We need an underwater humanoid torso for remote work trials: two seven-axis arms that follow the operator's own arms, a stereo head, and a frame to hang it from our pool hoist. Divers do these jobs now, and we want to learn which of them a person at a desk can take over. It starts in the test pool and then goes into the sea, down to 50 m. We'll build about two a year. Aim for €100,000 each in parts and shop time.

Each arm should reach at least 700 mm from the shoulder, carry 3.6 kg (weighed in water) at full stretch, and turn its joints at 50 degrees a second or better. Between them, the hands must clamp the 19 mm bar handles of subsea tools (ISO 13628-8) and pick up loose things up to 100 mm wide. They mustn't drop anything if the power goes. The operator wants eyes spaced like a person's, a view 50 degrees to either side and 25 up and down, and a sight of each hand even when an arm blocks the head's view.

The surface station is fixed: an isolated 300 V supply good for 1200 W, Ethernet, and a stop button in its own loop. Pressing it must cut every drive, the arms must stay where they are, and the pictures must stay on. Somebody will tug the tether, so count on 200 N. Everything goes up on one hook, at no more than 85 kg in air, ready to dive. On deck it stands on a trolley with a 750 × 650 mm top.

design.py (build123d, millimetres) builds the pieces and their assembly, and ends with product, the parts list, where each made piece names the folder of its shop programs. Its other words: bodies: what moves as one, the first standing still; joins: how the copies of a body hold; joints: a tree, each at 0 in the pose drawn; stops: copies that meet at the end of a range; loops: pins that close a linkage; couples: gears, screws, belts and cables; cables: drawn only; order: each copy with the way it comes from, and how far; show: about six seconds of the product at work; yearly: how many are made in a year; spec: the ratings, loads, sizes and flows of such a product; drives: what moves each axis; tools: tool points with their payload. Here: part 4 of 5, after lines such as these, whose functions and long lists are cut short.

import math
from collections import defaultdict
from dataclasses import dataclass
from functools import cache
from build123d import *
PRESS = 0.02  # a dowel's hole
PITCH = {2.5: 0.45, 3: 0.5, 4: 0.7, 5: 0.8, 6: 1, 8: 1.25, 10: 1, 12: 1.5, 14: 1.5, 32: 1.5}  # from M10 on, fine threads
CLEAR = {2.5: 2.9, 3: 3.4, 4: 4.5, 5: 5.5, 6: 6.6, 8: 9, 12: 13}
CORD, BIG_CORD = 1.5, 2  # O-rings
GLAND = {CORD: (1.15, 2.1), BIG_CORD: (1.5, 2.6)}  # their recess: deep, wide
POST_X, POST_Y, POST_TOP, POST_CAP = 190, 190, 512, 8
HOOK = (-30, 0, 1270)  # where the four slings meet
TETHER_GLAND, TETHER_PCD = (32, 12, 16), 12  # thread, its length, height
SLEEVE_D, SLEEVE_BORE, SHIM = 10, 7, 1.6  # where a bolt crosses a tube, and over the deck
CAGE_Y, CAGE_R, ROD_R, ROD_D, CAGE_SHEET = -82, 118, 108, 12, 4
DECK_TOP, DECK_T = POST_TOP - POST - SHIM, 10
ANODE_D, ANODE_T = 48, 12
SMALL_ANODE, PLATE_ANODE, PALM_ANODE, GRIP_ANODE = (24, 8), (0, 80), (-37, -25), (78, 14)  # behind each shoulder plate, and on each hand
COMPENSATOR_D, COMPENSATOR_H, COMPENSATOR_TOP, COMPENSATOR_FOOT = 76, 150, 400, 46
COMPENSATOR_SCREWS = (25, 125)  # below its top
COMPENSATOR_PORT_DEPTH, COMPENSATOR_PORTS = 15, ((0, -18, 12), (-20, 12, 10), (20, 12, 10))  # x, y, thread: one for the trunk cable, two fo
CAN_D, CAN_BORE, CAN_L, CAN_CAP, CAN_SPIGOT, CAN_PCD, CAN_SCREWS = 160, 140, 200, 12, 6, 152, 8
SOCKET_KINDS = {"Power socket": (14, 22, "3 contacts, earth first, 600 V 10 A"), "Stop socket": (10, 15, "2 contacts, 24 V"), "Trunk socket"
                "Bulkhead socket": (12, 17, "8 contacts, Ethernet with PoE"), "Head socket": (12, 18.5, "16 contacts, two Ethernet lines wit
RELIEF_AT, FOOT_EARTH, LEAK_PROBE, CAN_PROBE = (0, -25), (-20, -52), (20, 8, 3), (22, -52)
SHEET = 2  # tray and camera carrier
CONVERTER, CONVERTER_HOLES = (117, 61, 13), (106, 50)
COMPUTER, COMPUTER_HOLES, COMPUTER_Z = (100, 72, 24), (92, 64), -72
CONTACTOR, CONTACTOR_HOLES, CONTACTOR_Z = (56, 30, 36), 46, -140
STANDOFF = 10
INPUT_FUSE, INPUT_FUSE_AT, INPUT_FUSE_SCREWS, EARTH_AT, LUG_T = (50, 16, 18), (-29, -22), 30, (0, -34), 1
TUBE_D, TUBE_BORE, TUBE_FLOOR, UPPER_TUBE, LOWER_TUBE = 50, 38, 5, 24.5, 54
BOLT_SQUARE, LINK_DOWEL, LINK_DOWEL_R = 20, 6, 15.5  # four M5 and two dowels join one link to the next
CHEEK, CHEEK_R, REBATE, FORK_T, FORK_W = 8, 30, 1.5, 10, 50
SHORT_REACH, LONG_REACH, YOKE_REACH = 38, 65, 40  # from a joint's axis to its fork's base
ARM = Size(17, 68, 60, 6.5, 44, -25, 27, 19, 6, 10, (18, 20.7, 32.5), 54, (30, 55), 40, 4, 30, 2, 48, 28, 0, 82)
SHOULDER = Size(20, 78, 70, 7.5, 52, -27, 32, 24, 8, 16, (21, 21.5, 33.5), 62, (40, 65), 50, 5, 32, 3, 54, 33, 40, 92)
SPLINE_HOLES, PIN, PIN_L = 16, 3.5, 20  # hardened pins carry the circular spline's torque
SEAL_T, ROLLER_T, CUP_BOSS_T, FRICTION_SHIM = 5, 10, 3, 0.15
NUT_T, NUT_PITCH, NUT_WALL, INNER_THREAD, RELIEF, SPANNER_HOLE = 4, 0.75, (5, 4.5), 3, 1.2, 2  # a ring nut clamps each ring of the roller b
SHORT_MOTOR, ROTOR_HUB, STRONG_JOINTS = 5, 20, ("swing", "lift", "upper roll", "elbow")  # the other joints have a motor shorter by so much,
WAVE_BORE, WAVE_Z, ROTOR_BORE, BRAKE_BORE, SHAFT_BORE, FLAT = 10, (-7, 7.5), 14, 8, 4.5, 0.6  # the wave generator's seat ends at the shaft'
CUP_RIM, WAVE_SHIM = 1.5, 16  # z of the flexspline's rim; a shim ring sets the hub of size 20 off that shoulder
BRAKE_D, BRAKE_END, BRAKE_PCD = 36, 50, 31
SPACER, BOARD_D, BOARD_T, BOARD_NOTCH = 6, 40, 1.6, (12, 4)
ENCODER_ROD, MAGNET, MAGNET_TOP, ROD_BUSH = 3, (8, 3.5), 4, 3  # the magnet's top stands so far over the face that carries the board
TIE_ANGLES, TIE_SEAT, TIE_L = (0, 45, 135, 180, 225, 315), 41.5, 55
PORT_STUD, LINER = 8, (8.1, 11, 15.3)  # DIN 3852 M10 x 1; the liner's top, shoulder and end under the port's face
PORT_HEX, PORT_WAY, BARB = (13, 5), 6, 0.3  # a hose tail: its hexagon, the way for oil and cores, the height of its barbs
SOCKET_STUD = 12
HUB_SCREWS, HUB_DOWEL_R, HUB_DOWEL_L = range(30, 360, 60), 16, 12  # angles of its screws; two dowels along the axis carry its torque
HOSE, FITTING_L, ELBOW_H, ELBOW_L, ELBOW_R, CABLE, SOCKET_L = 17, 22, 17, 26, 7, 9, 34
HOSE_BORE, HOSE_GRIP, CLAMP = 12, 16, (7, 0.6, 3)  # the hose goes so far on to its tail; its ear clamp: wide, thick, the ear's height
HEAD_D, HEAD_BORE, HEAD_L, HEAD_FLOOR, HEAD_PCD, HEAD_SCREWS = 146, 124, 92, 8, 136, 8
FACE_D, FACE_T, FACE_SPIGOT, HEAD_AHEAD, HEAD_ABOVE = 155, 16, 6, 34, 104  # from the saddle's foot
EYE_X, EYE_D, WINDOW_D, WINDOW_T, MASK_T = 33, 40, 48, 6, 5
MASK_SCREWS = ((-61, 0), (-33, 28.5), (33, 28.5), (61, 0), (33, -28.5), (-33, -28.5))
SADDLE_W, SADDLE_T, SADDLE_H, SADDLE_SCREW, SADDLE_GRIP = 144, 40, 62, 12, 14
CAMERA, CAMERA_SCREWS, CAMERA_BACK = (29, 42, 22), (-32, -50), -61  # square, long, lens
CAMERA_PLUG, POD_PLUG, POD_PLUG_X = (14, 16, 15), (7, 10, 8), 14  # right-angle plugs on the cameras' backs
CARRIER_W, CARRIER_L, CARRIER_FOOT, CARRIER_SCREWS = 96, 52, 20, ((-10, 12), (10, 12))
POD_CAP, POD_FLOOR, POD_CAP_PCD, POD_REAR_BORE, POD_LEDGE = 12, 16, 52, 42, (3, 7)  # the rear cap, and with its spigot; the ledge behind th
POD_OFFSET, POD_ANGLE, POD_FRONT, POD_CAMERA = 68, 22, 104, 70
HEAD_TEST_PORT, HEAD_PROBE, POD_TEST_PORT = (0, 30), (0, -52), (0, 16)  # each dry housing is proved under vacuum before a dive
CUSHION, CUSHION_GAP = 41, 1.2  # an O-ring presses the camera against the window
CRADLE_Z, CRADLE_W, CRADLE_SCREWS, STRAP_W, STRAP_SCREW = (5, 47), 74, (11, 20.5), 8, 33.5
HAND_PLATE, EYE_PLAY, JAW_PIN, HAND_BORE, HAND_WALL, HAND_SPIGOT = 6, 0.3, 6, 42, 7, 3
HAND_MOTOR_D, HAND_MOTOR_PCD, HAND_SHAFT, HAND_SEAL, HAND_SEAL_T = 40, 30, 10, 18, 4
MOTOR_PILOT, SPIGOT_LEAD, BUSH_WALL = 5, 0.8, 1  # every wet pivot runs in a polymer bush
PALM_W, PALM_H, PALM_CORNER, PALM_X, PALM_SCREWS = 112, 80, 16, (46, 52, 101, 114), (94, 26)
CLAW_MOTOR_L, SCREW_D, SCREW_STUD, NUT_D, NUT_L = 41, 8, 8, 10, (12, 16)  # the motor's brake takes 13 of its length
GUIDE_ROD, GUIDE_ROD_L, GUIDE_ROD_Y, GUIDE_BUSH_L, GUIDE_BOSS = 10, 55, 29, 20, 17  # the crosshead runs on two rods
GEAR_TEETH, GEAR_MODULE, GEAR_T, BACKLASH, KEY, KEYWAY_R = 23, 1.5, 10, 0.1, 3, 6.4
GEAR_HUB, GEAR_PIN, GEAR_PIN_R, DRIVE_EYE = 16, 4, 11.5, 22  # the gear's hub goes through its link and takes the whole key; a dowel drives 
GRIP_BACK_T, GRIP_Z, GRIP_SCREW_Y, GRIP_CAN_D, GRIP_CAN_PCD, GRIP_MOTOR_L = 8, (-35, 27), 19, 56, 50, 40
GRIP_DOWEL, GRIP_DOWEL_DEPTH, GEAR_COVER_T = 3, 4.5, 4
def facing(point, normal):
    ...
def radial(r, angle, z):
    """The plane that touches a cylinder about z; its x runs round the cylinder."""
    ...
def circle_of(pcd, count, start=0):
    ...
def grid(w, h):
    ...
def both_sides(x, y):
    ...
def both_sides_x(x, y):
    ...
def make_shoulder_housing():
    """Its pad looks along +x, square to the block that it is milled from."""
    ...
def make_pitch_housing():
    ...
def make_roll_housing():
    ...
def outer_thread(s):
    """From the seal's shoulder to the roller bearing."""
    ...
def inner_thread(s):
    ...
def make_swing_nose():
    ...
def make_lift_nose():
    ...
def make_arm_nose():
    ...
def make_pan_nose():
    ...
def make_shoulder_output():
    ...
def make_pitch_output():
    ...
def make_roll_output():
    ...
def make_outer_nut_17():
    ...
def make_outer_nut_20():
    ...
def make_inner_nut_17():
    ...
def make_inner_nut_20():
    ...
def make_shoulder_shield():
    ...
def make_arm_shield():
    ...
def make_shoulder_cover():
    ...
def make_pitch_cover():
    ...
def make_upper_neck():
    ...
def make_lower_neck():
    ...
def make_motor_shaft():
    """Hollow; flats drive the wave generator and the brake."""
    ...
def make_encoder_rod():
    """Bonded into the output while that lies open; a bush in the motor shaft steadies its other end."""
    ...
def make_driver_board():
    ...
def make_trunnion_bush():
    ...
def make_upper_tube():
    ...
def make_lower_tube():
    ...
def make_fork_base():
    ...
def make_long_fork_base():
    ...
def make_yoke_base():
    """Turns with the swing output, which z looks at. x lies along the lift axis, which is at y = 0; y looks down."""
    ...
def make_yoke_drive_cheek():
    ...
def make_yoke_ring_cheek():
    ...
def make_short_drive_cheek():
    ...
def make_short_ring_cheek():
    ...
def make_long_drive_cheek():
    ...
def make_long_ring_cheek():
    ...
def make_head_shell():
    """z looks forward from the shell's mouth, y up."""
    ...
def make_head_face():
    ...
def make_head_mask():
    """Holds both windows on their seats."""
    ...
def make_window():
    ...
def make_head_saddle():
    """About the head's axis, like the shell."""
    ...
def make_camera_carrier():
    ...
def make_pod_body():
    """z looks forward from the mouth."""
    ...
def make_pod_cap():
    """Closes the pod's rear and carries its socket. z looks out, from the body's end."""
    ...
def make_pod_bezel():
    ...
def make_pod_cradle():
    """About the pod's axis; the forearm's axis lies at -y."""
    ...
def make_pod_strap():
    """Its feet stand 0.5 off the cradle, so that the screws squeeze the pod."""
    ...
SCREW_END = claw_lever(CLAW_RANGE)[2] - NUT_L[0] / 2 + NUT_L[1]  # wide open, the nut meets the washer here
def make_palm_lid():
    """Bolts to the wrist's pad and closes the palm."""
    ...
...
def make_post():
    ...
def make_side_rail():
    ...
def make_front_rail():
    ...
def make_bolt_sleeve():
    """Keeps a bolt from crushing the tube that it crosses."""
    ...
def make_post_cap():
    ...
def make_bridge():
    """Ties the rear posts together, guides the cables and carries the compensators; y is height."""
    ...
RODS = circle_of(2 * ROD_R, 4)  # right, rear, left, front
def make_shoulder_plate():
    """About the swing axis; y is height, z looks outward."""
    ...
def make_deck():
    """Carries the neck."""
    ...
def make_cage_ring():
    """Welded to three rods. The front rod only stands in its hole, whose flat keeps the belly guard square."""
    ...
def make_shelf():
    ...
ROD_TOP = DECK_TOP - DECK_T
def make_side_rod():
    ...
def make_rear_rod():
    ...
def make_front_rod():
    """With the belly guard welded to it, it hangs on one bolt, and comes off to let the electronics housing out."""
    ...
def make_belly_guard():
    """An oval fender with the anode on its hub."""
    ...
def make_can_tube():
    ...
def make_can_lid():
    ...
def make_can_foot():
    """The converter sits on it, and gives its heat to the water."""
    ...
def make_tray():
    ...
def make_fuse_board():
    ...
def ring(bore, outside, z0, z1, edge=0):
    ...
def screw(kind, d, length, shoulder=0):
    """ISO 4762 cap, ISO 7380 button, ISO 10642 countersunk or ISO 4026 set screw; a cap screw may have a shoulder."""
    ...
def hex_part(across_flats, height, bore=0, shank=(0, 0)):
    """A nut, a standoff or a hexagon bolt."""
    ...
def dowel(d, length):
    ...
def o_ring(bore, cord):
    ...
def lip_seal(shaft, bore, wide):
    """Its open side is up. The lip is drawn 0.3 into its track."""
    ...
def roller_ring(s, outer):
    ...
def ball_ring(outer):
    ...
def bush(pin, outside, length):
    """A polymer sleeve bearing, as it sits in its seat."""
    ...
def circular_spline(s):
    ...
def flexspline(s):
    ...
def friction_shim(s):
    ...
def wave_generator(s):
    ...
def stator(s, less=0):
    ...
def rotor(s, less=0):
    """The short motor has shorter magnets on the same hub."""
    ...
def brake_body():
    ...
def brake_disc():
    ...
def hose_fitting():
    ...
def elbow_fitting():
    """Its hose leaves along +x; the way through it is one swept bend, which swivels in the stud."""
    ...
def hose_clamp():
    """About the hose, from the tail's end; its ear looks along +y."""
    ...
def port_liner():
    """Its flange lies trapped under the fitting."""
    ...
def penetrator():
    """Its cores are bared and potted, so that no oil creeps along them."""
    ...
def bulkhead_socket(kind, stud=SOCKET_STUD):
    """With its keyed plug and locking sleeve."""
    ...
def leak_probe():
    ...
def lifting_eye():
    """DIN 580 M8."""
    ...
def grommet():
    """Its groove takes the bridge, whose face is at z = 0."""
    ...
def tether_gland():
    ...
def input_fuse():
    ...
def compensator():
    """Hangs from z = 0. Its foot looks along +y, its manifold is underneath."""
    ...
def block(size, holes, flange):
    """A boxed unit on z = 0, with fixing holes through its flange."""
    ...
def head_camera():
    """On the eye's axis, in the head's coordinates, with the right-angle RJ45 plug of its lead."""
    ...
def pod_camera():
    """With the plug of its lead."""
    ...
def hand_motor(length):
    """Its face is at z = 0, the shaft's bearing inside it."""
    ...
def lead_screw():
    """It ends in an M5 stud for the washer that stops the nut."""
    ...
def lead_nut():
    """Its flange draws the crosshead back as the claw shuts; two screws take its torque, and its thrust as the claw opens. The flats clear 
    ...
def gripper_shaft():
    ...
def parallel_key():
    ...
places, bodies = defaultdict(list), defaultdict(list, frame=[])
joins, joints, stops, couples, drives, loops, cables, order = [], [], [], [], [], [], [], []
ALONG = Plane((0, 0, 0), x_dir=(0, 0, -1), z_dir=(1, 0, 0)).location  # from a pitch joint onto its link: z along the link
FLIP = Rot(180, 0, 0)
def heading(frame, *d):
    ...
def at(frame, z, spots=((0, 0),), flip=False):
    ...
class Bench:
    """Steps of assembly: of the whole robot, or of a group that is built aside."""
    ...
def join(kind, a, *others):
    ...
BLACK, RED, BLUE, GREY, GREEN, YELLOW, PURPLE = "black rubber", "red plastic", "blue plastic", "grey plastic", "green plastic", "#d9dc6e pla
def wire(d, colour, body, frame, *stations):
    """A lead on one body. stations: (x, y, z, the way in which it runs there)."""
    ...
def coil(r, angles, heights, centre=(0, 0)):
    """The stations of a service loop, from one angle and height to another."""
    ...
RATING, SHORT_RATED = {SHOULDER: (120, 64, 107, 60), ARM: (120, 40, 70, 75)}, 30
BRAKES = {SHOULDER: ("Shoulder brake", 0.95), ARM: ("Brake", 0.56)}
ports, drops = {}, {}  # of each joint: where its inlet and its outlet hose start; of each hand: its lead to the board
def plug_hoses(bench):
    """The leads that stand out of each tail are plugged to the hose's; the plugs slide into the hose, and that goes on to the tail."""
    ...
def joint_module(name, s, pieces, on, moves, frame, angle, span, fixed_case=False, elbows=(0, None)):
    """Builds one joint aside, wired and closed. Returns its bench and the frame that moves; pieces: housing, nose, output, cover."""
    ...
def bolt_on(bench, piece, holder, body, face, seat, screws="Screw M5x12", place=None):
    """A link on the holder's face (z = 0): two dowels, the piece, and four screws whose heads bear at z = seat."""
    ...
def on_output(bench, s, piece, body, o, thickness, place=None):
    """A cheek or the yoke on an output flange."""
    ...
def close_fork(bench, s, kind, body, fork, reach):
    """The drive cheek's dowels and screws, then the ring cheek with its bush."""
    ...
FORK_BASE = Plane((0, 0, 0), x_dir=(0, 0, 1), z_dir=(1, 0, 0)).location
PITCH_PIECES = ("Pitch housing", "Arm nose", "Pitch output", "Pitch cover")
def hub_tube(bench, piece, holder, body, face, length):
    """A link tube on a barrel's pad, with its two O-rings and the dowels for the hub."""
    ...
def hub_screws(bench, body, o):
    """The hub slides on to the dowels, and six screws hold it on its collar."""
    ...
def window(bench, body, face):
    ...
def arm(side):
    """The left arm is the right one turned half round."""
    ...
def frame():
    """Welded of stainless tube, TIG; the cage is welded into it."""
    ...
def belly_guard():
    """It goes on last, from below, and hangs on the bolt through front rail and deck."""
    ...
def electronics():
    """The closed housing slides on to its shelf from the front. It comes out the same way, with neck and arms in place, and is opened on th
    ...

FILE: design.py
def neck_and_head():
    deck = Pos(0, CAGE_Y, ROD_TOP)
    pan = deck * Pos(0, 0, DECK_T + ARM.face) * Rot(0, 180, 0)
    bench, o = joint_module("neck pan", ARM, ("Roll housing", "Pan nose", "Roll output", "Pitch cover"), "frame", "neck", pan, 0, (-60, 60), True, (None, None))
    for side in (-1, 1):
        bench.put("Blanking screw", "frame", [pan * radial(ARM.barrel / 2, 270 + side * POD_ANGLE, z).location for z in CRADLE_SCREWS], 10)
    bench.put("Deck", "frame", deck, 35)
    bench.put("Sunk screw M6x16", "frame", at(deck, DECK_T, circle_of(ARM.flange_pcd, 6)), 35)
    neck, tube = bench, o * Pos(0, 0, ARM.output - LOWER_TUBE)
    tilt = tube * ALONG.inverse() * Pos(-ARM.pad, 0, 0)
    bench, fork = joint_module("neck tilt", ARM, PITCH_PIECES, "neck", "head", tilt, 0, (-30, 30), True, (None, "plug"))
    hub_tube(bench, "Lower tube", "Pitch housing", "neck", tube, LOWER_TUBE)
    on_output(bench, ARM, "Short drive cheek", "head", fork, CHEEK)
    neck.take(bench, deck, (0, 0, 1), 30)
    hub_screws(neck, "neck", o)
    plug_hoses(neck)
    order.append({"group": neck.name, "steps": neck.steps})
    order.append({"put": ["@" + neck.name], "path": [[0, 25.5, 0], [0, 0, 140]]})
    robot.put("Button screw M6x20", "frame", at(deck, DECK_T, RODS[:3]), 25)

    body, bench, foot = "head", Bench("head"), -SHORT_REACH - FORK_T
    saddle = fork * Plane((foot - HEAD_ABOVE, 0, 0), x_dir=(0, 0, 1), z_dir=(0, -1, 0)).location
    mouth, below = saddle * Pos(0, 0, HEAD_AHEAD), saddle * radial(HEAD_ABOVE, 270, 0).location
    shell, floor = bench.put("Head shell", body, mouth), HEAD_FLOOR - HEAD_L
    bench.put("Head socket", body, socket := mouth * Pos(0, 0, -HEAD_L) * FLIP, 20)
    bench.put("Bleed plug", body, at(mouth, -HEAD_L, [HEAD_TEST_PORT], True), 10)
    join("glue", bench.put("Leak probe", body, at(mouth, floor, [HEAD_PROBE]), 90), shell)
    bench.put("Head saddle", body, saddle, 40, (0, -1, 0))
    bench.put("Screw M5x20", body, at(below, HEAD_D / 2 + SADDLE_GRIP - HEAD_ABOVE, both_sides(0, SADDLE_SCREW)), 45)
    bolt_on(bench, "Fork base", "Head saddle", body, below, FORK_T - 5.2, place=fork * Pos(foot, 0, 0) * FORK_BASE)
    bench.put(f"O-ring {HEAD_BORE}", body, mouth * Pos(0, 0, -GLAND[BIG_CORD][1] / 2), 10)
    face, eyes, carrier = Bench("face"), Bench("cameras"), mouth * Pos(0, CAMERA[0] / 2, -FACE_SPIGOT) * Rot(0, 0, 180)
    eyes.put("Camera carrier", body, carrier)
    for x in (-EYE_X, EYE_X):
        eyes.put("Head camera", body, mouth * Pos(x, 0, 0), 20, (0, -1, 0))
        eyes.put("Button screw M3x6", body, [mouth * facing((x, CAMERA[0] / 2 + SHEET, z), (0, 1, 0)).location for z in CAMERA_SCREWS], 25)
    face.put("Head face", body, mouth)
    face.take(eyes, mouth, (0, 0, -1), 20)
    face.put("Screw M4x8", body, at(carrier, -SHEET, [(x, -SHEET - y) for x, y in CARRIER_SCREWS], True), 60)
    for x in (-EYE_X, EYE_X):
        window(face, body, mouth * Pos(x, 0, FACE_T))
    face.put("Head mask", body, mouth * Pos(0, 0, FACE_T), 10)
    face.put("Sunk screw M3x10", body, at(mouth, FACE_T + MASK_T, MASK_SCREWS), 15)
    bench.take(face, mouth, (0, 0, 1), 75)
    bench.put("Screw M4x20", body, at(mouth, FACE_T - 4.5, circle_of(HEAD_PCD, HEAD_SCREWS, 22.5)), 30)
    robot.take(bench, deck, (0, 0, 1), 30)
    close_fork(robot, ARM, "Short", body, fork, SHORT_REACH)
    ports["head"] = (body, socket * Pos(0, 0, SOCKET_L))
    # Each camera's lead gets its plug after threading, and lies in a service loop of 270 mm, so that it is plugged in with the face held aside
    plug, ends = CAMERA_BACK - CAMERA_PLUG[2] / 2, SOCKET_STUD - HEAD_L
    for side, z in ((1, plug + 4), (-1, plug - 4)):
        wire(2.8, GREY, body, mouth, (side * EYE_X, CAMERA_PLUG[1] / 2, plug, "+y"), *coil(HEAD_BORE / 2 - 7, (90 - side * 15, 90 + side * 135), (z, z)),
             (-side * 13, -40, plug, (side, 1, 0)), (-side * 2, -13, plug, "+y"), (-side * 2, 0, ends, "-z"))
    wire(1.2, GREY, body, mouth, (0, HEAD_PROBE[1] + LEAK_PROBE[1] / 2, floor + 1.5, "+y"), (0, -10, ends + 5, "+y"), (0, -4, ends, "-z"))


robot = Bench()
frame()
neck_and_head()
hands = {side: arm(side) for side in ("left", "right")}
electronics()
belly_guard()


# ================================================================ hoses, cables and rigging
# The points through which each one hangs, by the joint or unit that it feeds
HOSE_LOOPS = {
    "left lift": [(-166, 13, 255), (-209, 25, 229), (-261, 44, 226), (-313, 48, 231), (-358, 39, 251), (-385, 20, 287), (-389, 1, 331), (-370, -13, 371)],
    "left upper roll": [(-358, -21, 356), (-392, -30, 328), (-439, -35, 314), (-491, -30, 330), (-525, -17, 378), (-503, 1, 433)],
    "left elbow": [(-433, -11, 390), (-447, -11, 359), (-476, -10, 328), (-523, 0, 314), (-575, 14, 328), (-623, 25, 367), (-652, 21, 431), (-615, -3, 489)],
    "left forearm roll": [(-537, -19, 413), (-577, -13, 388), (-620, -2, 373), (-666, 10, 369), (-715, 21, 380), (-761, 28, 414), (-782, 26, 473), (-750, 17, 533)],
    "left wrist pitch": [(-671, -4, 490), (-686, -4, 460), (-710, -1, 433), (-744, 5, 413), (-784, 17, 402), (-829, 34, 399), (-879, 54, 406), (-931, 77, 432), (-961, 98, 492), (-922, 101, 555), (-853, 77, 583)],
    "left wrist yaw": [(-756, 82, 559), (-783, 146, 531), (-855, 156, 522), (-896, 102, 544), (-882, 38, 571), (-862, -23, 596)],
    "left hand": [(-858, -125, 677), (-910, -158, 671), (-969, -142, 671), (-1002, -92, 674), (-994, -33, 677)],
    "right lift": [(169, -8, 255), (208, 0, 228), (251, 11, 217), (296, 22, 217), (341, 30, 231), (379, 32, 265), (393, 27, 317), (375, 20, 366)],
    "right upper roll": [(356, 13, 347), (369, 4, 305), (384, -2, 262), (424, 0, 226), (485, 20, 238), (520, 32, 297), (536, 19, 364), (511, -2, 428)],
    "right elbow": [(434, 7, 363), (460, 5, 317), (507, 9, 296), (555, 19, 300), (597, 28, 320), (633, 34, 352), (656, 33, 398), (648, 26, 453), (602, 19, 487)],
    "right forearm roll": [(517, 5, 378), (556, -11, 334), (628, -4, 333), (683, 8, 361), (732, 10, 392), (770, 7, 434), (780, 1, 493), (743, -7, 542)],
    "right wrist pitch": [(672, 11, 475), (692, 17, 434), (726, 26, 407), (767, 35, 396), (810, 41, 398), (852, 46, 411), (894, 49, 436), (929, 51, 480), (936, 54, 542), (893, 55, 598)],
    "right wrist yaw": [(807, 30, 520), (820, 37, 466), (839, 10, 420), (845, -45, 410), (834, -85, 444), (827, -89, 490), (836, -75, 535), (858, -62, 585)],
    "left swing": [(-90, 137, 165), (-119, 86, 139), (-136, 35, 161), (-142, 7, 200), (-144, -5, 238), (-144.5, -9, 272)],
    "right swing": [(109, 135, 163), (121, 78, 137), (136, 30, 167), (142, 13, 210), (144, 10, 247), (144.5, 10, 276)],
    "neck pan": [(-101, 156, 173), (-63, 142, 137), (-14, 108, 148), (3, 85, 202), (-6, 83, 257), (-15, 83, 308), (-20, 71, 358), (-19, 37, 400)],
    "neck tilt": [(25, 53, 402), (43, 122, 398), (49, 173, 448), (35, 156, 514), (24, 101, 548), (19, 42, 562)],
}
CABLE_RUNS = {
    "left trunk": [(-53, -16, 410), (-65, 30, 376), (-62, 36, 320), (-62, 29, 265), (-65, 36, 208), (-75, 84, 172)],
    "right trunk": [(-39, -2, 413), (-44, 46, 384), (-4, 53, 345), (39, 42, 311), (62, 27, 262), (68, 35, 205), (75, 85, 171)],
    "head": [(-2, 67, 722), (-3, 122, 705), (-4, 175, 683), (-8, 227, 658), (-24, 278, 631), (-55, 315, 596), (-93, 316, 549), (-109, 273, 510), (-109, 218, 493), (-107, 162, 486), (-103, 108, 473), (-96, 55, 459), (-89, -2, 451), (-81, -62, 448), (-54, -116, 425)],
    "left pod": [(-385, 45, 598), (-325, 56, 549), (-297, 65, 476), (-322, 67, 399), (-375, 58, 336), (-382, 29, 254), (-292, 32, 249), (-205, 15, 247), (-147, -42, 277), (-141, -89, 347), (-102, -112, 414)],
    "right pod": [(392, 45, 609), (334, 55, 569), (309, 61, 502), (318, 63, 429), (351, 60, 361), (355, 50, 283), (277, 43, 257), (203, 6, 257), (148, -49, 286), (137, -83, 356), (94, -106, 414)],
    "right hand": [(868, -97, 640), (880, -56, 605), (877, -18, 603), (869, 11, 607), (858, 36, 615), (849, 58, 627), (837, 82, 637), (819, 109, 664), (817, 96, 719), (844, 71, 713), (862, 62, 702)],
    "tether power": [(60, -26, 411), (85, 13, 426), (98, 54, 442), (104, 95, 461), (107, 136, 477)],
    "tether data": [(59, -113, 426), (88, -57, 453), (96, 6, 467), (100, 65, 479), (107, 123, 489)],
    "tether stop": [(36, -11, 411), (60, 28, 426), (73, 66, 447), (84, 102, 469), (96, 139, 486)],
}
TETHER = [(90, 300, 540), (-20, 320, 630), (-130, 320, 690), (-250, 320, 770), (-310, 320, 880), (-300, 320, 990), (-240, 320, 1100), (-140, 320, 1200), (-20, 320, 1270),
          (60, 300, 1340), (0, 260, 1420), (-100, 240, 1480), (-210, 240, 1510), (-250, 260, 1550)]
TETHER_LINES = {"tether power": ((0, 0, -5), YELLOW), "tether stop": ((-6, -4, 4), YELLOW), "tether data": ((6, 0, 5), BLACK)}  # place in the bundle
CHAIN_TOP, EYE_Z, EYE_R = (-15, 0, 1580), POST_TOP + POST_CAP + 18, 18
TAG_LINE = [(-300, 190, 640), (-400, 190, 795), (-550, 190, 1070), (-670, 190, 1270)], ((-885, 190, 1550), (-830, 190, 1545))  # from the left rear eye: its doubled run, and its two ends
IN_LINE_PLUG, PLUG_ENDS = 18, ((499, 27, 598), (462, 32, 604))  # on the right; the left one mirrors it


def run(d, colour, stations, first=None, last=None):
    """A smooth run through (body, point); first and last: its directions at the ends."""
    p = [Vector(place) for _, place in stations]
    chords = [(b - a) / (b - a).length ** 2 for a, b in zip(p, p[1:])]
    ways = [first or chords[0], *[a + b for a, b in zip(chords, chords[1:])], last or chords[-1]]
    through = [[body, [round(v, 2) for v in place], [round(v, 4) + 0.0 for v in Vector(way).normalized()]] for (body, _), place, way in zip(stations, p, ways)]
    cables.append({"d": d, "finish": colour, "through": through})
    return through


def lead(d, colour, start, end, points, carried=None):
    """From port to port. The first points, as many as are carried, go with the start's body, the others with the end's."""
    (a, out), (b, into), carried = start, end, len(points) // 2 + 1 if carried is None else carried
    stations = [(a, out.position), *[(a if k < carried else b, place) for k, place in enumerate(points)], (b, into.position)]
    return run(d, colour, stations, heading(out, 0, 0, 1), heading(into, 0, 0, -1))


def harness():
    can = ports["can"]
    for side in ("left", "right"):
        lead(CABLE, BLACK, can[f"{side} trunk"], ports[f"{side} compensator"][0], CABLE_RUNS[f"{side} trunk"])
        chain = [f"{side} {name}" for name in ("compensator", "swing", "lift", "upper roll", "elbow", "forearm roll", "wrist pitch", "wrist yaw", "hand")]
        for source, fed in zip(chain, chain[1:]):
            lead(*((HOSE, BLACK) if fed in HOSE_LOOPS else (5, BLACK)), ports[source][-1], ports[fed][0], {**HOSE_LOOPS, **CABLE_RUNS}[fed])
        forearm, (a, b) = f"{side} forearm", (Vector(-x if side == "left" else x, y, z) for x, y, z in PLUG_ENDS)
        lead(CABLE, BLACK, ports[f"{side} pod"], (forearm, facing(a, a - b).location), [])
        run(IN_LINE_PLUG, BLACK, [(forearm, a), (forearm, b)])
        through = lead(CABLE, YELLOW, (forearm, facing(b, b - a).location), can[f"{side} pod"], CABLE_RUNS[f"{side} pod"], 0)
        for station, body in zip(through[1:5], ("elbow link", "upper arm", "shoulder", "shoulder")):
            station[0] = f"{side} {body}"
    lead(HOSE, BLACK, ports["left compensator"][1], ports["neck pan"][0], HOSE_LOOPS["neck pan"])
    lead(HOSE, BLACK, ports["neck pan"][1], ports["neck tilt"][0], HOSE_LOOPS["neck tilt"])
    lead(CABLE, YELLOW, ports["head"], can["head"], CABLE_RUNS["head"], 1)
    for (name, (aside, colour)), hole in zip(TETHER_LINES.items(), circle_of(TETHER_PCD, 3, 90)):
        gripped = [(ports["tether"] * Pos(*hole, z)).position for z in (-TETHER_GLAND[1], TETHER_GLAND[2])]
        points = [can[name][1].position, *CABLE_RUNS[name], *gripped, *[Vector(p) + aside for p in TETHER]]
        for station in run(CABLE, colour, [("frame", p) for p in points], (0, 0, 1))[-len(TETHER) - 2:-len(TETHER)]:
            station[2] = [0, 1, 0]


def rigging():
    """Slings from the four eyes to the hook of the hoist's chain, a strap across each pair of eyes, and the tag line that keeps the frame from turning."""
    for y, d in ((-POST_Y, 16), (POST_Y, 8)):
        for x in (-POST_X, POST_X):
            run(d, PURPLE, [("frame", (x, y, EYE_Z + EYE_R)), ("frame", HOOK)])
        run(16, PURPLE, [("frame", (x, y, EYE_Z)) for x in (EYE_R - POST_X, POST_X - EYE_R)])
    run(12, "blackened steel", [("frame", HOOK), ("frame", CHAIN_TOP)])
    for end, aside in zip(TAG_LINE[1], (-3, 3)):
        run(5, "white plastic", [("frame", Vector(p) + (0, aside, 0)) for p in ((-POST_X - EYE_R, POST_Y, EYE_Z), *TAG_LINE[0], end)])


harness()
rigging()


if __name__ == "__main__":
    assembly = Compound(children=[
        *[place * make_base_side() for place in places["Base side"]],  # Base side
        *[place * make_base_rail() for place in places["Base rail"]],  # Base rail
        *[place * make_post() for place in places["Post"]],  # Post
        *[place * make_post_cap() for place in places["Post cap"]],  # Post cap
        *[place * make_side_rail() for place in places["Side rail"]],  # Side rail
        *[place * make_bolt_sleeve() for place in places["Bolt sleeve"]],  # Bolt sleeve
        *[place * make_bridge() for place in places["Bridge"]],  # Bridge
        *[place * make_side_rod() for place in places["Side rod"]],  # Side rod
        *[place * make_shelf() for place in places["Shelf"]],  # Shelf
        *[place * make_cage_ring() for place in places["Cage ring"]],  # Cage ring
        *[place * make_rear_rod() for place in places["Rear rod"]],  # Rear rod
        *[place * make_front_rod() for place in places["Front rod"]],  # Front rod
        *[place * make_belly_guard() for place in places["Belly guard"]],  # Belly guard
        *[place * make_front_rail() for place in places["Front rail"]],  # Front rail
        *[place * make_can_foot() for place in places["Can foot"]],  # Can foot
        *[place * make_can_tube() for place in places["Can tube"]],  # Can tube
        *[place * make_can_lid() for place in places["Can lid"]],  # Can lid
        *[place * make_tray() for place in places["Tray"]],  # Tray
        *[place * make_fuse_board() for place in places["Fuse board"]],  # Fuse board
        *[place * make_pan_nose() for place in places["Pan nose"]],  # Pan nose
        *[place * make_outer_nut_17() for place in places["Outer nut 17"]],  # Outer nut 17
        *[place * make_inner_nut_17() for place in places["Inner nut 17"]],  # Inner nut 17
        *[place * make_outer_nut_20() for place in places["Outer nut 20"]],  # Outer nut 20
        *[place * make_inner_nut_20() for place in places["Inner nut 20"]],  # Inner nut 20
        *[place * make_roll_output() for place in places["Roll output"]],  # Roll output
        *[place * make_roll_housing() for place in places["Roll housing"]],  # Roll housing
        *[place * make_motor_shaft() for place in places["Motor shaft"]],  # Motor shaft
        *[place * make_arm_shield() for place in places["Arm shield"]],  # Arm shield
        *[place * make_encoder_rod() for place in places["Encoder rod"]],  # Encoder rod
        *[place * make_driver_board() for place in places["Driver board"]],  # Driver board
        *[place * make_pitch_cover() for place in places["Pitch cover"]],  # Pitch cover
        *[place * make_deck() for place in places["Deck"]],  # Deck
        *[place * make_arm_nose() for place in places["Arm nose"]],  # Arm nose
        *[place * make_pitch_output() for place in places["Pitch output"]],  # Pitch output
        *[place * make_pitch_housing() for place in places["Pitch housing"]],  # Pitch housing
        *[place * make_lower_tube() for place in places["Lower tube"]],  # Lower tube
        *[place * make_short_drive_cheek() for place in places["Short drive cheek"]],  # Short drive cheek
        *[place * make_head_shell() for place in places["Head shell"]],  # Head shell
        *[place * make_head_saddle() for place in places["Head saddle"]],  # Head saddle
        *[place * make_fork_base() for place in places["Fork base"]],  # Fork base
        *[place * make_long_fork_base() for place in places["Long fork base"]],  # Long fork base
        *[place * make_camera_carrier() for place in places["Camera carrier"]],  # Camera carrier
        *[place * make_head_face() for place in places["Head face"]],  # Head face
        *[place * make_window() for place in places["Window"]],  # Window
        *[place * make_head_mask() for place in places["Head mask"]],  # Head mask
        *[place * make_trunnion_bush() for place in places["Trunnion bush"]],  # Trunnion bush
        *[place * make_short_ring_cheek() for place in places["Short ring cheek"]],  # Short ring cheek
        *[place * make_swing_nose() for place in places["Swing nose"]],  # Swing nose
        *[place * make_shoulder_output() for place in places["Shoulder output"]],  # Shoulder output
        *[place * make_shoulder_housing() for place in places["Shoulder housing"]],  # Shoulder housing
        *[place * make_shoulder_shield() for place in places["Shoulder shield"]],  # Shoulder shield
        *[place * make_shoulder_cover() for place in places["Shoulder cover"]],  # Shoulder cover
        *[place * make_shoulder_plate() for place in places["Shoulder plate"]],  # Shoulder plate
        *[place * make_yoke_base() for place in places["Yoke base"]],  # Yoke base
        *[place * make_lift_nose() for place in places["Lift nose"]],  # Lift nose
        *[place * make_yoke_drive_cheek() for place in places["Yoke drive cheek"]],  # Yoke drive cheek
        *[place * make_yoke_ring_cheek() for place in places["Yoke ring cheek"]],  # Yoke ring cheek
        *[place * make_upper_tube() for place in places["Upper tube"]],  # Upper tube
        *[place * make_upper_neck() for place in places["Upper neck"]],  # Upper neck
        *[place * make_lower_neck() for place in places["Lower neck"]],  # Lower neck
        *[place * make_long_drive_cheek() for place in places["Long drive cheek"]],  # Long drive cheek
        *[place * make_long_ring_cheek() for place in places["Long ring cheek"]],  # Long ring cheek
        *[place * make_pod_cradle() for place in places["Pod cradle"]],  # Pod cradle
        *[place * make_pod_body() for place in places["Pod body"]],  # Pod body
        *[place * make_pod_cap() for place in places["Pod cap"]],  # Pod cap
        *[place * make_pod_bezel() for place in places["Pod bezel"]],  # Pod bezel
        *[place * make_pod_strap() for place in places["Pod strap"]],  # Pod strap
        *[place * make_palm_lid() for place in places["Palm lid"]],  # Palm lid
        *[place * make_palm() for place in places["Palm"]],  # Palm
        *[place * make_crosshead() for place in places["Crosshead"]],  # Crosshead
        *[place * make_claw_link() for place in places["Claw link"]],  # Claw link
        *[place * make_jaw_web() for place in places["Jaw web"]],  # Jaw web
        *[place * make_jaw_plate() for place in places["Jaw plate"]],  # Jaw plate
        *[place * make_palm_plate() for place in places["Palm plate"]],  # Palm plate
        *[place * make_gripper_back() for place in places["Gripper back"]],  # Gripper back
        *[place * make_gripper_can() for place in places["Gripper can"]],  # Gripper can
        *[place * make_gripper_top() for place in places["Gripper top"]],  # Gripper top
        *[place * make_gripper_bottom() for place in places["Gripper bottom"]],  # Gripper bottom
        *[place * make_drive_link() for place in places["Drive link"]],  # Drive link
        *[place * make_gripper_gear() for place in places["Gripper gear"]],  # Gripper gear
        *[place * make_guide_link() for place in places["Guide link"]],  # Guide link
        *[place * make_finger_carrier() for place in places["Finger carrier"]],  # Finger carrier
        *[place * make_finger() for place in places["Finger"]],  # Finger
        *[place * make_grip_pad() for place in places["Grip pad"]],  # Grip pad
        *[place * make_idle_shaft() for place in places["Idle shaft"]],  # Idle shaft
        *[place * make_gear_cover() for place in places["Gear cover"]],  # Gear cover
        *[place * ring(CLEAR[12], ANODE_D, 0, ANODE_T) for place in places["Anode"]],  # Anode
        *[place * screw("set", 4, 5) for place in places["Blanking screw"]],  # Blanking screw
        *[place * screw("button", 6, 5) for place in places["Bleed plug"]],  # Bleed plug
        *[place * screw("button", 4, 4) for place in places["Bleed screw"]],  # Bleed screw
        *[place * ring(2.7, 4.5, 0, SPACER) for place in places["Board spacer"]],  # Board spacer
        *[place * hex_part(18, 7.5, shank=(12, 30)) for place in places["Bolt M12x30"]],  # Bolt M12x30
        *[place * brake_body() for place in places["Brake"]],  # Brake
        *[place * brake_disc() for place in places["Brake disc"]],  # Brake disc
        *[place * bulkhead_socket("Bulkhead socket") for place in places["Bulkhead socket"]],  # Bulkhead socket
        *[place * screw("button", 3, 16) for place in places["Button screw M3x16"]],  # Button screw M3x16
        *[place * screw("button", 3, 6) for place in places["Button screw M3x6"]],  # Button screw M3x6
        *[place * screw("button", 4, 12) for place in places["Button screw M4x12"]],  # Button screw M4x12
        *[place * screw("button", 4, 14) for place in places["Button screw M4x14"]],  # Button screw M4x14
        *[place * screw("button", 4, 35) for place in places["Button screw M4x35"]],  # Button screw M4x35
        *[place * screw("button", 5, 16) for place in places["Button screw M5x16"]],  # Button screw M5x16
        *[place * screw("button", 6, 12) for place in places["Button screw M6x12"]],  # Button screw M6x12
        *[place * screw("button", 6, 16) for place in places["Button screw M6x16"]],  # Button screw M6x16
        *[place * screw("button", 6, 20) for place in places["Button screw M6x20"]],  # Button screw M6x20
        *[place * screw("button", 6, 50) for place in places["Button screw M6x50"]],  # Button screw M6x50
        *[place * penetrator() for place in places["Cable penetrator"]],  # Cable penetrator
        *[place * circular_spline(ARM) for place in places["Circular spline 17"]],  # Circular spline 17
        *[place * circular_spline(SHOULDER) for place in places["Circular spline 20"]],  # Circular spline 20
        *[place * hand_motor(CLAW_MOTOR_L) for place in places["Claw motor"]],  # Claw motor
        *[place * compensator() for place in places["Compensator"]],  # Compensator
        *[place * block(COMPUTER, tuple(grid(*COMPUTER_HOLES)), 2) for place in places["Computer"]],  # Computer
        *[place * block(CONTACTOR, tuple(both_sides_x(CONTACTOR_HOLES / 2, 0)), 2) for place in places["Contactor"]],  # Contactor
        *[place * block(CONVERTER, tuple(grid(*CONVERTER_HOLES)), CONVERTER[2]) for place in places["Converter"]],  # Converter
        *[place * bush(HAND_SHAFT, HAND_SHAFT + 2 * BUSH_WALL, GEAR_COVER_T) for place in places["Cover bush"]],  # Cover bush
        *[place * screw("cap", 5, 10) for place in places["Cup screw"]],  # Cup screw
        *[place * dowel(GRIP_DOWEL, 10) for place in places["Dowel 3x10"]],  # Dowel 3x10
        *[place * dowel(GEAR_PIN, GEAR_T + HAND_PLATE) for place in places["Dowel 4x16"]],  # Dowel 4x16
        *[place * dowel(5, 10) for place in places["Dowel 5x10"]],  # Dowel 5x10
        *[place * dowel(5, 20) for place in places["Dowel 5x20"]],  # Dowel 5x20
        *[place * dowel(6, 10) for place in places["Dowel 6x10"]],  # Dowel 6x10

        *[place * dowel(LINK_DOWEL, HUB_DOWEL_L) for place in places["Dowel 6x12"]],  # Dowel 6x12
        *[place * dowel(8, 50) for place in places["Dowel 8x50"]],  # Dowel 8x50
        *[place * dowel(GUIDE_ROD, GUIDE_ROD_L) for place in places["Dowel 10x55"]],  # Dowel 10x55
        *[place * ring(4.3, 9, 0, LUG_T) for place in places["Earth lug"]],  # Earth lug
        *[place * elbow_fitting() for place in places["Elbow fitting"]],  # Elbow fitting
        *[place * ring(ENCODER_ROD - PRESS, MAGNET[0], 0, MAGNET[1]) for place in places["Encoder magnet"]],  # Encoder magnet
        *[place * flexspline(ARM) for place in places["Flexspline 17"]],  # Flexspline 17
        *[place * flexspline(SHOULDER) for place in places["Flexspline 20"]],  # Flexspline 20
        *[place * friction_shim(ARM) for place in places["Friction shim 17"]],  # Friction shim 17
        *[place * friction_shim(SHOULDER) for place in places["Friction shim 20"]],  # Friction shim 20
        *[place * hex_part(TETHER_GLAND[0] + 4, 5, TETHER_GLAND[0]) for place in places["Gland nut"]],  # Gland nut
        *[place * hand_motor(GRIP_MOTOR_L) for place in places["Gripper motor"]],  # Gripper motor
        *[place * gripper_shaft() for place in places["Gripper shaft"]],  # Gripper shaft
        *[place * grommet() for place in places["Grommet"]],  # Grommet
        *[place * bush(GUIDE_ROD, GUIDE_ROD + 2 * BUSH_WALL, GUIDE_BUSH_L) for place in places["Guide bush"]],  # Guide bush
        *[place * lip_seal(HAND_SHAFT, HAND_SEAL, HAND_SEAL_T) for place in places["Hand seal"]],  # Hand seal
        *[place * head_camera() for place in places["Head camera"]],  # Head camera
        *[place * bulkhead_socket("Head socket") for place in places["Head socket"]],  # Head socket
        *[place * hose_clamp() for place in places["Hose clamp"]],  # Hose clamp
        *[place * ring(HOSE_BORE, HOSE, -HOSE_GRIP, 0) for place in places["Hose end"]],  # Hose end
        *[place * hose_fitting() for place in places["Hose fitting"]],  # Hose fitting
        *[place * input_fuse() for place in places["Input fuse"]],  # Input fuse
        *[place * parallel_key() for place in places["Key"]],  # Key
        *[place * lead_nut() for place in places["Lead nut"]],  # Lead nut
        *[place * lead_screw() for place in places["Lead screw"]],  # Lead screw
        *[place * leak_probe() for place in places["Leak probe"]],  # Leak probe
        *[place * lifting_eye() for place in places["Lifting eye"]],  # Lifting eye
        *[place * hex_part(8, 6.2, 5) for place in places["Lock nut M5"]],  # Lock nut M5
        *[place * hex_part(10, 7, 6) for place in places["Lock nut M6"]],  # Lock nut M6
        *[place * ball_ring(False) for place in places["Motor bearing inner"]],  # Motor bearing inner
        *[place * ball_ring(True) for place in places["Motor bearing outer"]],  # Motor bearing outer
        *[place * hex_part(18, 10.8, 12) for place in places["Nut M12"]],  # Nut M12
        *[place * o_ring(124, BIG_CORD) for place in places["O-ring 124"]],  # O-ring 124
        *[place * o_ring(140, BIG_CORD) for place in places["O-ring 140"]],  # O-ring 140
        *[place * o_ring(40, CORD) for place in places["O-ring 40"]],  # O-ring 40
        *[place * o_ring(41, CORD) for place in places["O-ring 41"]],  # O-ring 41
        *[place * o_ring(42, CORD) for place in places["O-ring 42"]],  # O-ring 42
        *[place * o_ring(48, CORD) for place in places["O-ring 48"]],  # O-ring 48
        *[place * o_ring(60, CORD) for place in places["O-ring 60"]],  # O-ring 60
        *[place * o_ring(70, CORD) for place in places["O-ring 70"]],  # O-ring 70
        *[place * bush(JAW_PIN, JAW_PIN + 2 * BUSH_WALL, HAND_PLATE) for place in places["Pivot bush"]],  # Pivot bush
        *[place * pod_camera() for place in places["Pod camera"]],  # Pod camera
        *[place * screw("button", 6, 12) for place in places["Pod plug"]],  # Pod plug
        *[place * bulkhead_socket("Bulkhead socket", POD_FLOOR) for place in places["Pod socket"]],  # Pod socket
        *[place * port_liner() for place in places["Port liner"]],  # Port liner
        *[place * hex_part(14, 5, shank=(10, PORT_STUD)) for place in places["Port plug"]],  # Port plug
        *[place * bulkhead_socket("Power socket") for place in places["Power socket"]],  # Power socket
        *[place * hex_part(14, 10, shank=(8, 10)) for place in places["Relief valve"]],  # Relief valve
        *[place * bush(ENCODER_ROD, SHAFT_BORE, ROD_BUSH) for place in places["Rod bush"]],  # Rod bush
        *[place * roller_ring(ARM, False) for place in places["Roller bearing 17 inner"]],  # Roller bearing 17 inner
        *[place * roller_ring(ARM, True) for place in places["Roller bearing 17 outer"]],  # Roller bearing 17 outer
        *[place * roller_ring(SHOULDER, False) for place in places["Roller bearing 20 inner"]],  # Roller bearing 20 inner
        *[place * roller_ring(SHOULDER, True) for place in places["Roller bearing 20 outer"]],  # Roller bearing 20 outer
        *[place * rotor(ARM) for place in places["Rotor 17"]],  # Rotor 17
        *[place * rotor(ARM, SHORT_MOTOR) for place in places["Rotor 17 short"]],  # Rotor 17 short
        *[place * rotor(SHOULDER) for place in places["Rotor 20"]],  # Rotor 20
        *[place * screw("cap", 2.5, 12) for place in places["Screw M2.5x12"]],  # Screw M2.5x12
        *[place * screw("cap", 2.5, 25) for place in places["Screw M2.5x25"]],  # Screw M2.5x25
        *[place * screw("cap", 3, 10) for place in places["Screw M3x10"]],  # Screw M3x10
        *[place * screw("cap", 3, 16) for place in places["Screw M3x16"]],  # Screw M3x16
        *[place * screw("cap", 3, 20) for place in places["Screw M3x20"]],  # Screw M3x20
        *[place * screw("cap", 4, 14) for place in places["Screw M4x14"]],  # Screw M4x14
        *[place * screw("cap", 4, 20) for place in places["Screw M4x20"]],  # Screw M4x20
        *[place * screw("cap", 4, 8) for place in places["Screw M4x8"]],  # Screw M4x8
        *[place * screw("cap", 5, 10) for place in places["Screw M5x10"]],  # Screw M5x10
        *[place * screw("cap", 5, 12) for place in places["Screw M5x12"]],  # Screw M5x12
        *[place * screw("cap", 5, 16) for place in places["Screw M5x16"]],  # Screw M5x16
        *[place * screw("cap", 5, 20) for place in places["Screw M5x20"]],  # Screw M5x20
        *[place * screw("cap", 5, 12) for place in places["Sealing screw M5x12"]],  # Sealing screw M5x12
        *[place * screw("sunk", 3, 12) for place in places["Sealing sunk screw M3x12"]],  # Sealing sunk screw M3x12
        *[place * screw("sunk", 4, 10) for place in places["Sealing sunk screw M4x10"]],  # Sealing sunk screw M4x10
        *[place * bush(HAND_SHAFT, HAND_SHAFT + 2 * BUSH_WALL, HAND_PLATE) for place in places["Shaft bush"]],  # Shaft bush
        *[place * lip_seal(ARM.track, ARM.seal, SEAL_T) for place in places["Shaft seal 17"]],  # Shaft seal 17
        *[place * lip_seal(SHOULDER.track, SHOULDER.seal, SEAL_T) for place in places["Shaft seal 20"]],  # Shaft seal 20
        *[place * ring(6.4, 12, 0, SHIM) for place in places["Shim"]],  # Shim
        *[place * ring(WAVE_BORE, WAVE_SHIM, 0, WAVE_Z[1] - SHOULDER.wave_end) for place in places["Shim ring"]],  # Shim ring
        *[place * brake_body() for place in places["Shoulder brake"]],  # Shoulder brake
        *[place * brake_disc() for place in places["Shoulder brake disc"]],  # Shoulder brake disc
        *[place * screw("cap", 5, 5.5, HAND_PLATE + EYE_PLAY) for place in places["Shoulder screw"]],  # Shoulder screw
        *[place * ring(CLEAR[4], SMALL_ANODE[0], 0, SMALL_ANODE[1]) for place in places["Small anode"]],  # Small anode
        *[place * dowel(PIN, PIN_L) for place in places["Spline pin"]],  # Spline pin
        *[place * hex_part(5.5, STANDOFF, 3) for place in places["Standoff"]],  # Standoff
        *[place * stator(ARM) for place in places["Stator 17"]],  # Stator 17
        *[place * stator(ARM, SHORT_MOTOR) for place in places["Stator 17 short"]],  # Stator 17 short
        *[place * stator(SHOULDER) for place in places["Stator 20"]],  # Stator 20
        *[place * bulkhead_socket("Stop socket") for place in places["Stop socket"]],  # Stop socket
        *[place * ring(5.3, 10, 0, 1) for place in places["Stop washer"]],  # Stop washer
        *[place * screw("sunk", 3, 10) for place in places["Sunk screw M3x10"]],  # Sunk screw M3x10
        *[place * screw("sunk", 3, 12) for place in places["Sunk screw M3x12"]],  # Sunk screw M3x12
        *[place * screw("sunk", 4, 12) for place in places["Sunk screw M4x12"]],  # Sunk screw M4x12
        *[place * screw("sunk", 4, 14) for place in places["Sunk screw M4x14"]],  # Sunk screw M4x14
        *[place * screw("sunk", 5, 16) for place in places["Sunk screw M5x16"]],  # Sunk screw M5x16
        *[place * screw("sunk", 6, 16) for place in places["Sunk screw M6x16"]],  # Sunk screw M6x16
        *[place * tether_gland() for place in places["Tether gland"]],  # Tether gland
        *[place * screw("cap", 3, TIE_L) for place in places["Tie screw"]],  # Tie screw
        *[place * bulkhead_socket("Trunk socket") for place in places["Trunk socket"]],  # Trunk socket
        *[place * wave_generator(ARM) for place in places["Wave generator 17"]],  # Wave generator 17
        *[place * wave_generator(SHOULDER) for place in places["Wave generator 20"]],  # Wave generator 20
    ])


def made(material, finish, *names):
    return {name: {"folder": name.lower().replace(" ", "_"), "material": material, "finish": finish, **({"threads": NUT_THREADS[name]} if name in NUT_THREADS else {})} for name in names}


def unit(name, grams, material="stainless steel 316", finish="stainless steel", **more):
    return {"bought": name, "grams": grams, "material": material, "finish": finish, **more}


def thread(male, d, start, end, pitch=None):
    return {"male": male, "d": d, "pitch": pitch or PITCH[d], "from": list(start), "to": list(end)}


def stud(d, length, start=0):
    return [thread(True, d, (0, 0, -start), (0, 0, -start - length))]


def nut_threads(s, noses, outputs):
    fine = lambda male, d, span: [thread(male, d, (0, 0, span[0]), (0, 0, span[1]), NUT_PITCH)]
    return {f"Outer nut {s.gear}": fine(True, s.thread, (0, NUT_T)), f"Inner nut {s.gear}": fine(False, s.bearing[0], (0, NUT_T)),
            **{name: fine(False, s.thread, outer_thread(s)) for name in noses}, **{name: fine(True, s.bearing[0], inner_thread(s)) for name in outputs}}


def socket_unit(kind, length=SOCKET_STUD):
    d, _, insert = SOCKET_KINDS[kind]
    return unit(f"subsea bulkhead connector M{d}x{PITCH[d]}, stud {length}, with face seal, keyed plug and locking sleeve: {insert}", 28 + length, finish="black rubber", threads=stud(d, length))


def bush_unit(pin, outside, length):
    return unit(f"polymer sleeve bearing for use under water, {pin} x {outside} x {length}", round(0.0013 * (outside**2 - pin**2) * length, 2), "PPS-GF40", "black plastic")


def motor_threads(length):
    return [thread(False, 3, (*c, 0), (*c, -8)) for c in circle_of(HAND_MOTOR_PCD, 4, 45)] + [thread(False, 2.5, (*c, -length), (*c, 6 - length)) for c in circle_of(BRAKE_PCD, 2)]


def motor_parts(size, grams, text):
    motor = f"frameless BLDC motor with Hall sensors and thermistor, 24 V, {text}"
    return {f"Stator {size}": unit(motor, grams[0], "copper", "copper"), f"Rotor {size}": unit(motor, grams[1], "steel C45", "blackened steel")}


def module_parts(s, gear_grams, bearing_grams):
    n, steel = s.gear, dict(material="bearing steel 100Cr6", finish="steel")
    gear = f"strain wave gear component set CSG-{n}-{RATING[s][0]}-2A, with Oldham coupling in the wave generator"
    brake = f"spring-applied pin brake 24 V 5 W; its toothed wheel sits on a slip clutch set to {BRAKES[s][1]} N m in oil"
    roller = f"crossed roller bearing CRBH{s.bearing[0]}{ROLLER_T} with one-piece rings, {s.bearing[0]} x {s.bearing[1]} x {ROLLER_T}"
    return {
        **{f"{part} {n}": unit(gear, g, "alloy steel 42CrMo4", "steel") for part, g in zip(("Circular spline", "Flexspline", "Wave generator"), gear_grams)},
        f"Roller bearing {n} outer": unit(roller, bearing_grams[0], **steel),
        f"Roller bearing {n} inner": unit(roller, bearing_grams[1], **steel),
        f"Friction shim {n}": unit(f"diamond-coated friction shim {FRICTION_SHIM} thick for the flexspline of gear size {n}", 0.5, "steel C45", "steel"),
        BRAKES[s][0]: unit(brake, 62, "steel C45", "blackened steel"),
        BRAKES[s][0] + " disc": unit(brake, 8, "steel C45", "steel"),
        f"Shaft seal {n}": unit(f"FKM rotary lip seal {s.track} x {s.seal} x {SEAL_T}", 6, "rubber FKM", "black rubber"),
    }


def both(joint, value, right=1):
    return {f"left {joint}": value, f"right {joint}": right * value}


CLAW_TRAVEL = next(joint["range"][1] for joint in joints if joint["name"] == "claw")
SPREAD = {drive["joint"]: 0 for drive in drives}
READY = {**SPREAD, **both("lift", -35), **both("upper roll", 80, -1), **both("elbow", 45), "neck tilt": 15, "claw": 7}
REACH = {**READY, **both("swing", 25, -1), **both("lift", -55), **both("elbow", 100), **both("forearm roll", -45, -1), **both("wrist pitch", 25), "neck pan": -30, "claw": CLAW_TRAVEL}
TAKE = {**REACH, **both("wrist yaw", 20), "neck pan": 30, "claw": 8, "gripper": -55}
MEET = {**both("swing", 50, -1), **both("lift", -70), **both("upper roll", 135, -1), **both("elbow", 96), **both("forearm roll", 0), **both("wrist pitch", 12), **both("wrist yaw", 0),
        "neck pan": 0, "neck tilt": 25, "claw": 3, "gripper": -75}
STANDARD = {"Screw": "ISO4762", "Sunk screw": "ISO10642", "Button screw": "ISO7380", "Dowel": "ISO2338"}  # in A4 stainless; all screws go in with medium threadlocker
ALUMINIUM, STAINLESS, ORANGE = "aluminium 6061-T6", "stainless steel 316", "#e2561b"
CLAW_DRIVE = "spindle drive: flat BLDC motor 24 V 30 W with Hall sensors and spring-applied pin brake that holds in oil, planetary gearbox 26:1, self-locking lead screw Tr8x2 with flanged nut"
GRIPPER_DRIVE = "servo actuator 40 x 40: BLDC motor 24 V 30 W with Hall sensors, spring-applied brake and 100:1 strain wave gear, 8 N m, peak 11"
HOSE_TAIL = f"hard-anodised hose tail M10x1 with face seal, for hose {HOSE_BORE} inside, bore {PORT_WAY}"
NUT_THREADS = {**nut_threads(ARM, ("Arm nose", "Pan nose"), ("Pitch output", "Roll output")), **nut_threads(SHOULDER, ("Swing nose", "Lift nose"), ("Shoulder output",))}

product = {
    "name": "Underwater humanoid dual-arm manipulator",
    "yearly": 2,
    "pieces": {
        **made(ALUMINIUM, "aluminium", "Shoulder housing", "Pitch housing", "Roll housing", "Swing nose", "Lift nose", "Arm nose", "Pan nose", "Shoulder shield", "Arm shield",
               "Shoulder cover", "Pitch cover", "Upper neck", "Lower neck", "Upper tube", "Lower tube", "Fork base", "Long fork base", "Yoke base", "Yoke drive cheek", "Yoke ring cheek",
               "Short drive cheek", "Short ring cheek", "Long drive cheek", "Long ring cheek", "Head saddle", "Pod cradle", "Palm lid", "Palm", "Palm plate", "Jaw plate",
               "Jaw web", "Gripper back", "Gripper top", "Gripper bottom", "Gripper can", "Gear cover", "Guide link", "Finger carrier", "Finger", "Shoulder plate", "Deck",
               "Can tube", "Can lid", "Can foot"),
        **made(ALUMINIUM, ORANGE + " paint", "Head shell", "Head face", "Head mask"),
        **made("aluminium 7075-T6", "aluminium", "Inner nut 17", "Inner nut 20"),  # they lie in the oil, and do not gall on the stainless outputs
        **made("aluminium 5052-H32", "aluminium", "Tray", "Camera carrier"),
        **made(STAINLESS, "stainless steel", "Shoulder output", "Pitch output", "Roll output", "Motor shaft", "Encoder rod", "Crosshead", "Idle shaft", "Drive link",
               "Outer nut 17", "Outer nut 20", "Base side", "Base rail", "Post", "Post cap", "Bolt sleeve", "Side rail", "Front rail", "Bridge", "Side rod", "Rear rod", "Front rod",
               "Shelf", "Cage ring", "Belly guard"),
        **made("phosphor bronze", "bronze", "Claw link", "Gripper gear"),
        **made("acetal (POM)", ORANGE + " plastic", "Pod body", "Pod cap", "Pod bezel"),
        **made("acetal (POM)", "black plastic", "Trunnion bush", "Pod strap"),
        **made("rubber NBR", "light grey rubber", "Grip pad"),
        **made("acrylic", "clear", "Window"),
        **made("FR4", "green", "Driver board", "Fuse board"),
        **module_parts(ARM, (60, 35, 55), (75, 45)),
        **module_parts(SHOULDER, (105, 45, 110), (90, 60)),
        **motor_parts("17 short", (94, 36), "48 x 15, 0.36 N m at 3.3 A, peak 0.84 N m"),
        **motor_parts("17", (125, 45), "48 x 20, 0.48 N m at 4 A, peak 0.84 N m"),
        **motor_parts("20", (180, 70), "54 x 20, 0.77 N m at 4.8 A, peak 1.28 N m"),
        **{name: {"bought": f"{STANDARD[kind]} {size}", "finish": "stainless steel"} for name in places for kind, _, size in [name.rpartition(" ")] if kind in STANDARD},
        **{f"O-ring {d}": {"bought": f"ORING {d}x{BIG_CORD if d > 100 else CORD}", "material": "rubber FKM"} for d in (ARM.spline, SHOULDER.spline, ARM.track, WINDOW_D, CUSHION, HAND_BORE, HEAD_BORE, CAN_BORE)},
        "Motor bearing outer": {"bought": "BEARING 6801"},
        "Motor bearing inner": {"bought": "BEARING 6801"},
        "Encoder magnet": unit("encoder magnet 8 x 3.5, magnetised across, on a push-on hub for shaft 3", 1, "PA6", "black plastic"),
        "Rod bush": bush_unit(ENCODER_ROD, SHAFT_BORE, ROD_BUSH),
        "Pivot bush": bush_unit(JAW_PIN, JAW_PIN + 2 * BUSH_WALL, HAND_PLATE),
        "Shaft bush": bush_unit(HAND_SHAFT, HAND_SHAFT + 2 * BUSH_WALL, HAND_PLATE),
        "Cover bush": bush_unit(HAND_SHAFT, HAND_SHAFT + 2 * BUSH_WALL, GEAR_COVER_T),
        "Guide bush": bush_unit(GUIDE_ROD, GUIDE_ROD + 2 * BUSH_WALL, GUIDE_BUSH_L),
        "Shim ring": unit(f"shim ring DIN 988 {WAVE_BORE} x {WAVE_SHIM} x 1", 1, "steel C45", "steel"),
        "Board spacer": unit("spacer 4.5 x 2.7 x 6", 0.5, "brass C360", "brass"),
        "Tie screw": unit(f"sealing cap screw M3x{TIE_L} A4-80 with O-ring under the head", 3, threads=stud(3, 18, TIE_L - 18)),
        "Cup screw": {"bought": "ISO4762 M5x10", "finish": "blackened steel"},  # class 12.9, in the oil; at 10 N m, on the friction shim (0.4), they carry 250 N m on size 17 and 390 on size 20
        "Spline pin": unit("hardened dowel pin 3.5 m6 x 20", 1.5, "bearing steel 100Cr6", "steel"),
        "Sealing sunk screw M3x12": unit("countersunk sealing screw M3x12 with O-ring under the head", 1, threads=stud(3, 10, 2)),
        "Sealing sunk screw M4x10": unit("countersunk sealing screw M4x10 with O-ring under the head", 1.2, threads=stud(4, 7.5, 2.5)),
        "Shim": {"bought": "ISO7089 M6", "finish": "stainless steel"},  # picked or ground to fill the gap that welding leaves
        "Sealing screw M5x12": unit("sealing cap screw M5x12 with O-ring under the head", 4, threads=stud(5, 12)),
        "Shoulder screw": unit("shoulder screw M5, shoulder 6 x 6.3, with locking patch", 5, threads=stud(5, 5.5, HAND_PLATE + EYE_PLAY)),  # a pivot: it seats on its shoulder, and its link turns free
        "Bleed plug": unit("button-head sealing screw M6x5 with O-ring under the head", 2, threads=stud(6, 5)),
        "Pod plug": unit("button-head sealing screw M6x12 with O-ring under the head", 4, threads=stud(6, 12)),
        "Bleed screw": unit("button-head sealing screw M4x4 with O-ring under the head", 1, threads=stud(4, 4)),
        "Blanking screw": {"bought": "ISO4026 M4x5", "finish": "stainless steel"},
        "Hose fitting": unit(f"straight {HOSE_TAIL}", 7, ALUMINIUM, "aluminium", threads=stud(10, PORT_STUD)),
        "Elbow fitting": unit(f"swivelling right-angle {HOSE_TAIL}", 11, ALUMINIUM, "aluminium", threads=stud(10, PORT_STUD)),
        "Hose end": unit(f"oil hose {HOSE_BORE} x {HOSE}, the end that sits on its tail", 2.2, "rubber NBR", "black rubber"),  # the rest of each hose is among the cables
        "Hose clamp": unit(f"stepless ear clamp for hose {HOSE}, band {CLAMP[0]} x {CLAMP[1]}", 2),
        "Cable penetrator": unit("potted subsea penetrator for cable 5, with face seal and loose M10x1 gland screw", 12, threads=stud(10, 5)),
        "Port plug": unit("plug M10x1 with face seal", 10, threads=stud(10, PORT_STUD)),
        "Port liner": unit("flanged PTFE bush 6 x 5.2", 0.3, "PTFE", "white plastic"),
        **{kind: socket_unit(kind) for kind in SOCKET_KINDS},
        "Pod socket": socket_unit("Bulkhead socket", POD_FLOOR),
        "Relief valve": unit("pressure relief valve M8 with face seal and vacuum test port, opens at 0.5 bar", 15, threads=stud(8, 10)),
        "Leak probe": unit("self-adhesive leak probe 20 x 8 x 3", 1, "PA6", "white plastic"),
        "Tether gland": unit("strain-relief cable gland M32x1.5 with split insert for three cables 9", 25, "PA6", "black plastic", threads=stud(*TETHER_GLAND[:2])),
        "Gland nut": unit("lock nut M32x1.5", 4, "PA6", "black plastic", threads=[thread(False, TETHER_GLAND[0], (0, 0, 5), (0, 0, 0))]),
        "Input fuse": unit("closed fuse holder with fuse 10 x 38, 6 A 600 V DC", 25, "PA6", "black plastic",
                           threads=[thread(False, 3, (*c, 0), (*c, 6)) for c in both_sides_x(INPUT_FUSE_SCREWS / 2, 0)]),
        "Earth lug": unit("toothed ring terminal M4 for the earth wire", 0.4, "brass C260", "brass"),
        "Lifting eye": unit("eye bolt DIN 580 M8", 60, threads=stud(8, 13)),
        "Grommet": unit("EPDM grommet for hole 32, sheet 6, bore 26", 4, "rubber EPDM", "black rubber"),
        "Anode": unit("zinc anode disc 48 x 12", 145, "zinc", "light grey zinc"),
        "Small anode": unit("zinc anode disc 24 x 8", 25, "zinc", "light grey zinc"),
        "Bolt M12x30": {"bought": "ISO4017 M12x30", "finish": "stainless steel"},
        "Nut M12": {"bought": "ISO4032 M12", "finish": "stainless steel"},
        "Stop washer": {"bought": "ISO7089 M5", "finish": "stainless steel"},
        "Lock nut M5": {"bought": "ISO7040 M5", "finish": "stainless steel"},
        "Lock nut M6": {"bought": "ISO7040 M6", "finish": "stainless steel"},
        "Standoff": unit("hexagon standoff M3 x 10, tapped through", 1.5, "brass C360", "brass", threads=[thread(False, 3, (0, 0, STANDOFF), (0, 0, 0))]),
        "Compensator": unit("spring pressure compensator 0.3 litre, 0.2 bar, with manifold, fill coupling, level switch, relief valve and threaded inserts", 900, "acetal (POM)", ORANGE + " plastic",
                            threads=[thread(False, 6, (0, COMPENSATOR_FOOT, -d), (0, COMPENSATOR_FOOT - 12, -d)) for d in COMPENSATOR_SCREWS]
                            + [thread(False, d, (x, y, -COMPENSATOR_H), (x, y, COMPENSATOR_PORT_DEPTH - COMPENSATOR_H)) for x, y, d in COMPENSATOR_PORTS]),
        "Converter": unit("isolated DC/DC converter, full brick, 300 V to 24 V 50 A", 230, ALUMINIUM, "black plastic"),
        "Computer": unit("Pico-ITX computer 24 V 15 W with two CAN ports, digital inputs, a watchdog relay and a five-port PoE Ethernet switch", 260, ALUMINIUM, "black paint"),
        "Contactor": unit("DC contactor 24 V coil, 60 A", 130, "PBT-GF30", "black plastic"),
        "Head camera": unit("GigE camera 29 x 29, PoE 3 W, with lens and right-angle RJ45 plug", 150, ALUMINIUM, "black paint", threads=[thread(False, 3, (0, CAMERA[0] / 2, z), (0, CAMERA[0] / 2 - 5, z)) for z in CAMERA_SCREWS]),
        "Pod camera": unit("bullet network camera 44 x 70, PoE 3 W, with ring lamp and latching plug", 120, ALUMINIUM, "black paint"),
        "Claw motor": unit(CLAW_DRIVE, 220, finish="blackened steel", threads=motor_threads(CLAW_MOTOR_L)),
        "Lead screw": unit(CLAW_DRIVE, 27, threads=stud(5, SCREW_STUD, PALM_X[3] - HAND_WALL - SCREW_END - SCREW_STUD)),
        "Lead nut": unit(CLAW_DRIVE, 6, "phosphor bronze", "bronze"),
        "Gripper motor": unit(GRIPPER_DRIVE, 240, finish="blackened steel", threads=motor_threads(GRIP_MOTOR_L)),
        "Gripper shaft": unit(GRIPPER_DRIVE, 25),
        "Hand seal": unit(f"FKM rotary lip seal {HAND_SHAFT} x {HAND_SEAL} x {HAND_SEAL_T}, pressure type for 10 bar", 1, "rubber FKM", "black rubber"),
        "Key": unit(f"parallel key DIN 6885 A {KEY} x {KEY} x {KEY_L}", 1),
    },
    "bodies": dict(bodies),
    "joins": joins,
    "joints": joints,
    "stops": stops,
    "couples": couples,
    "loops": loops,
    "drives": drives,
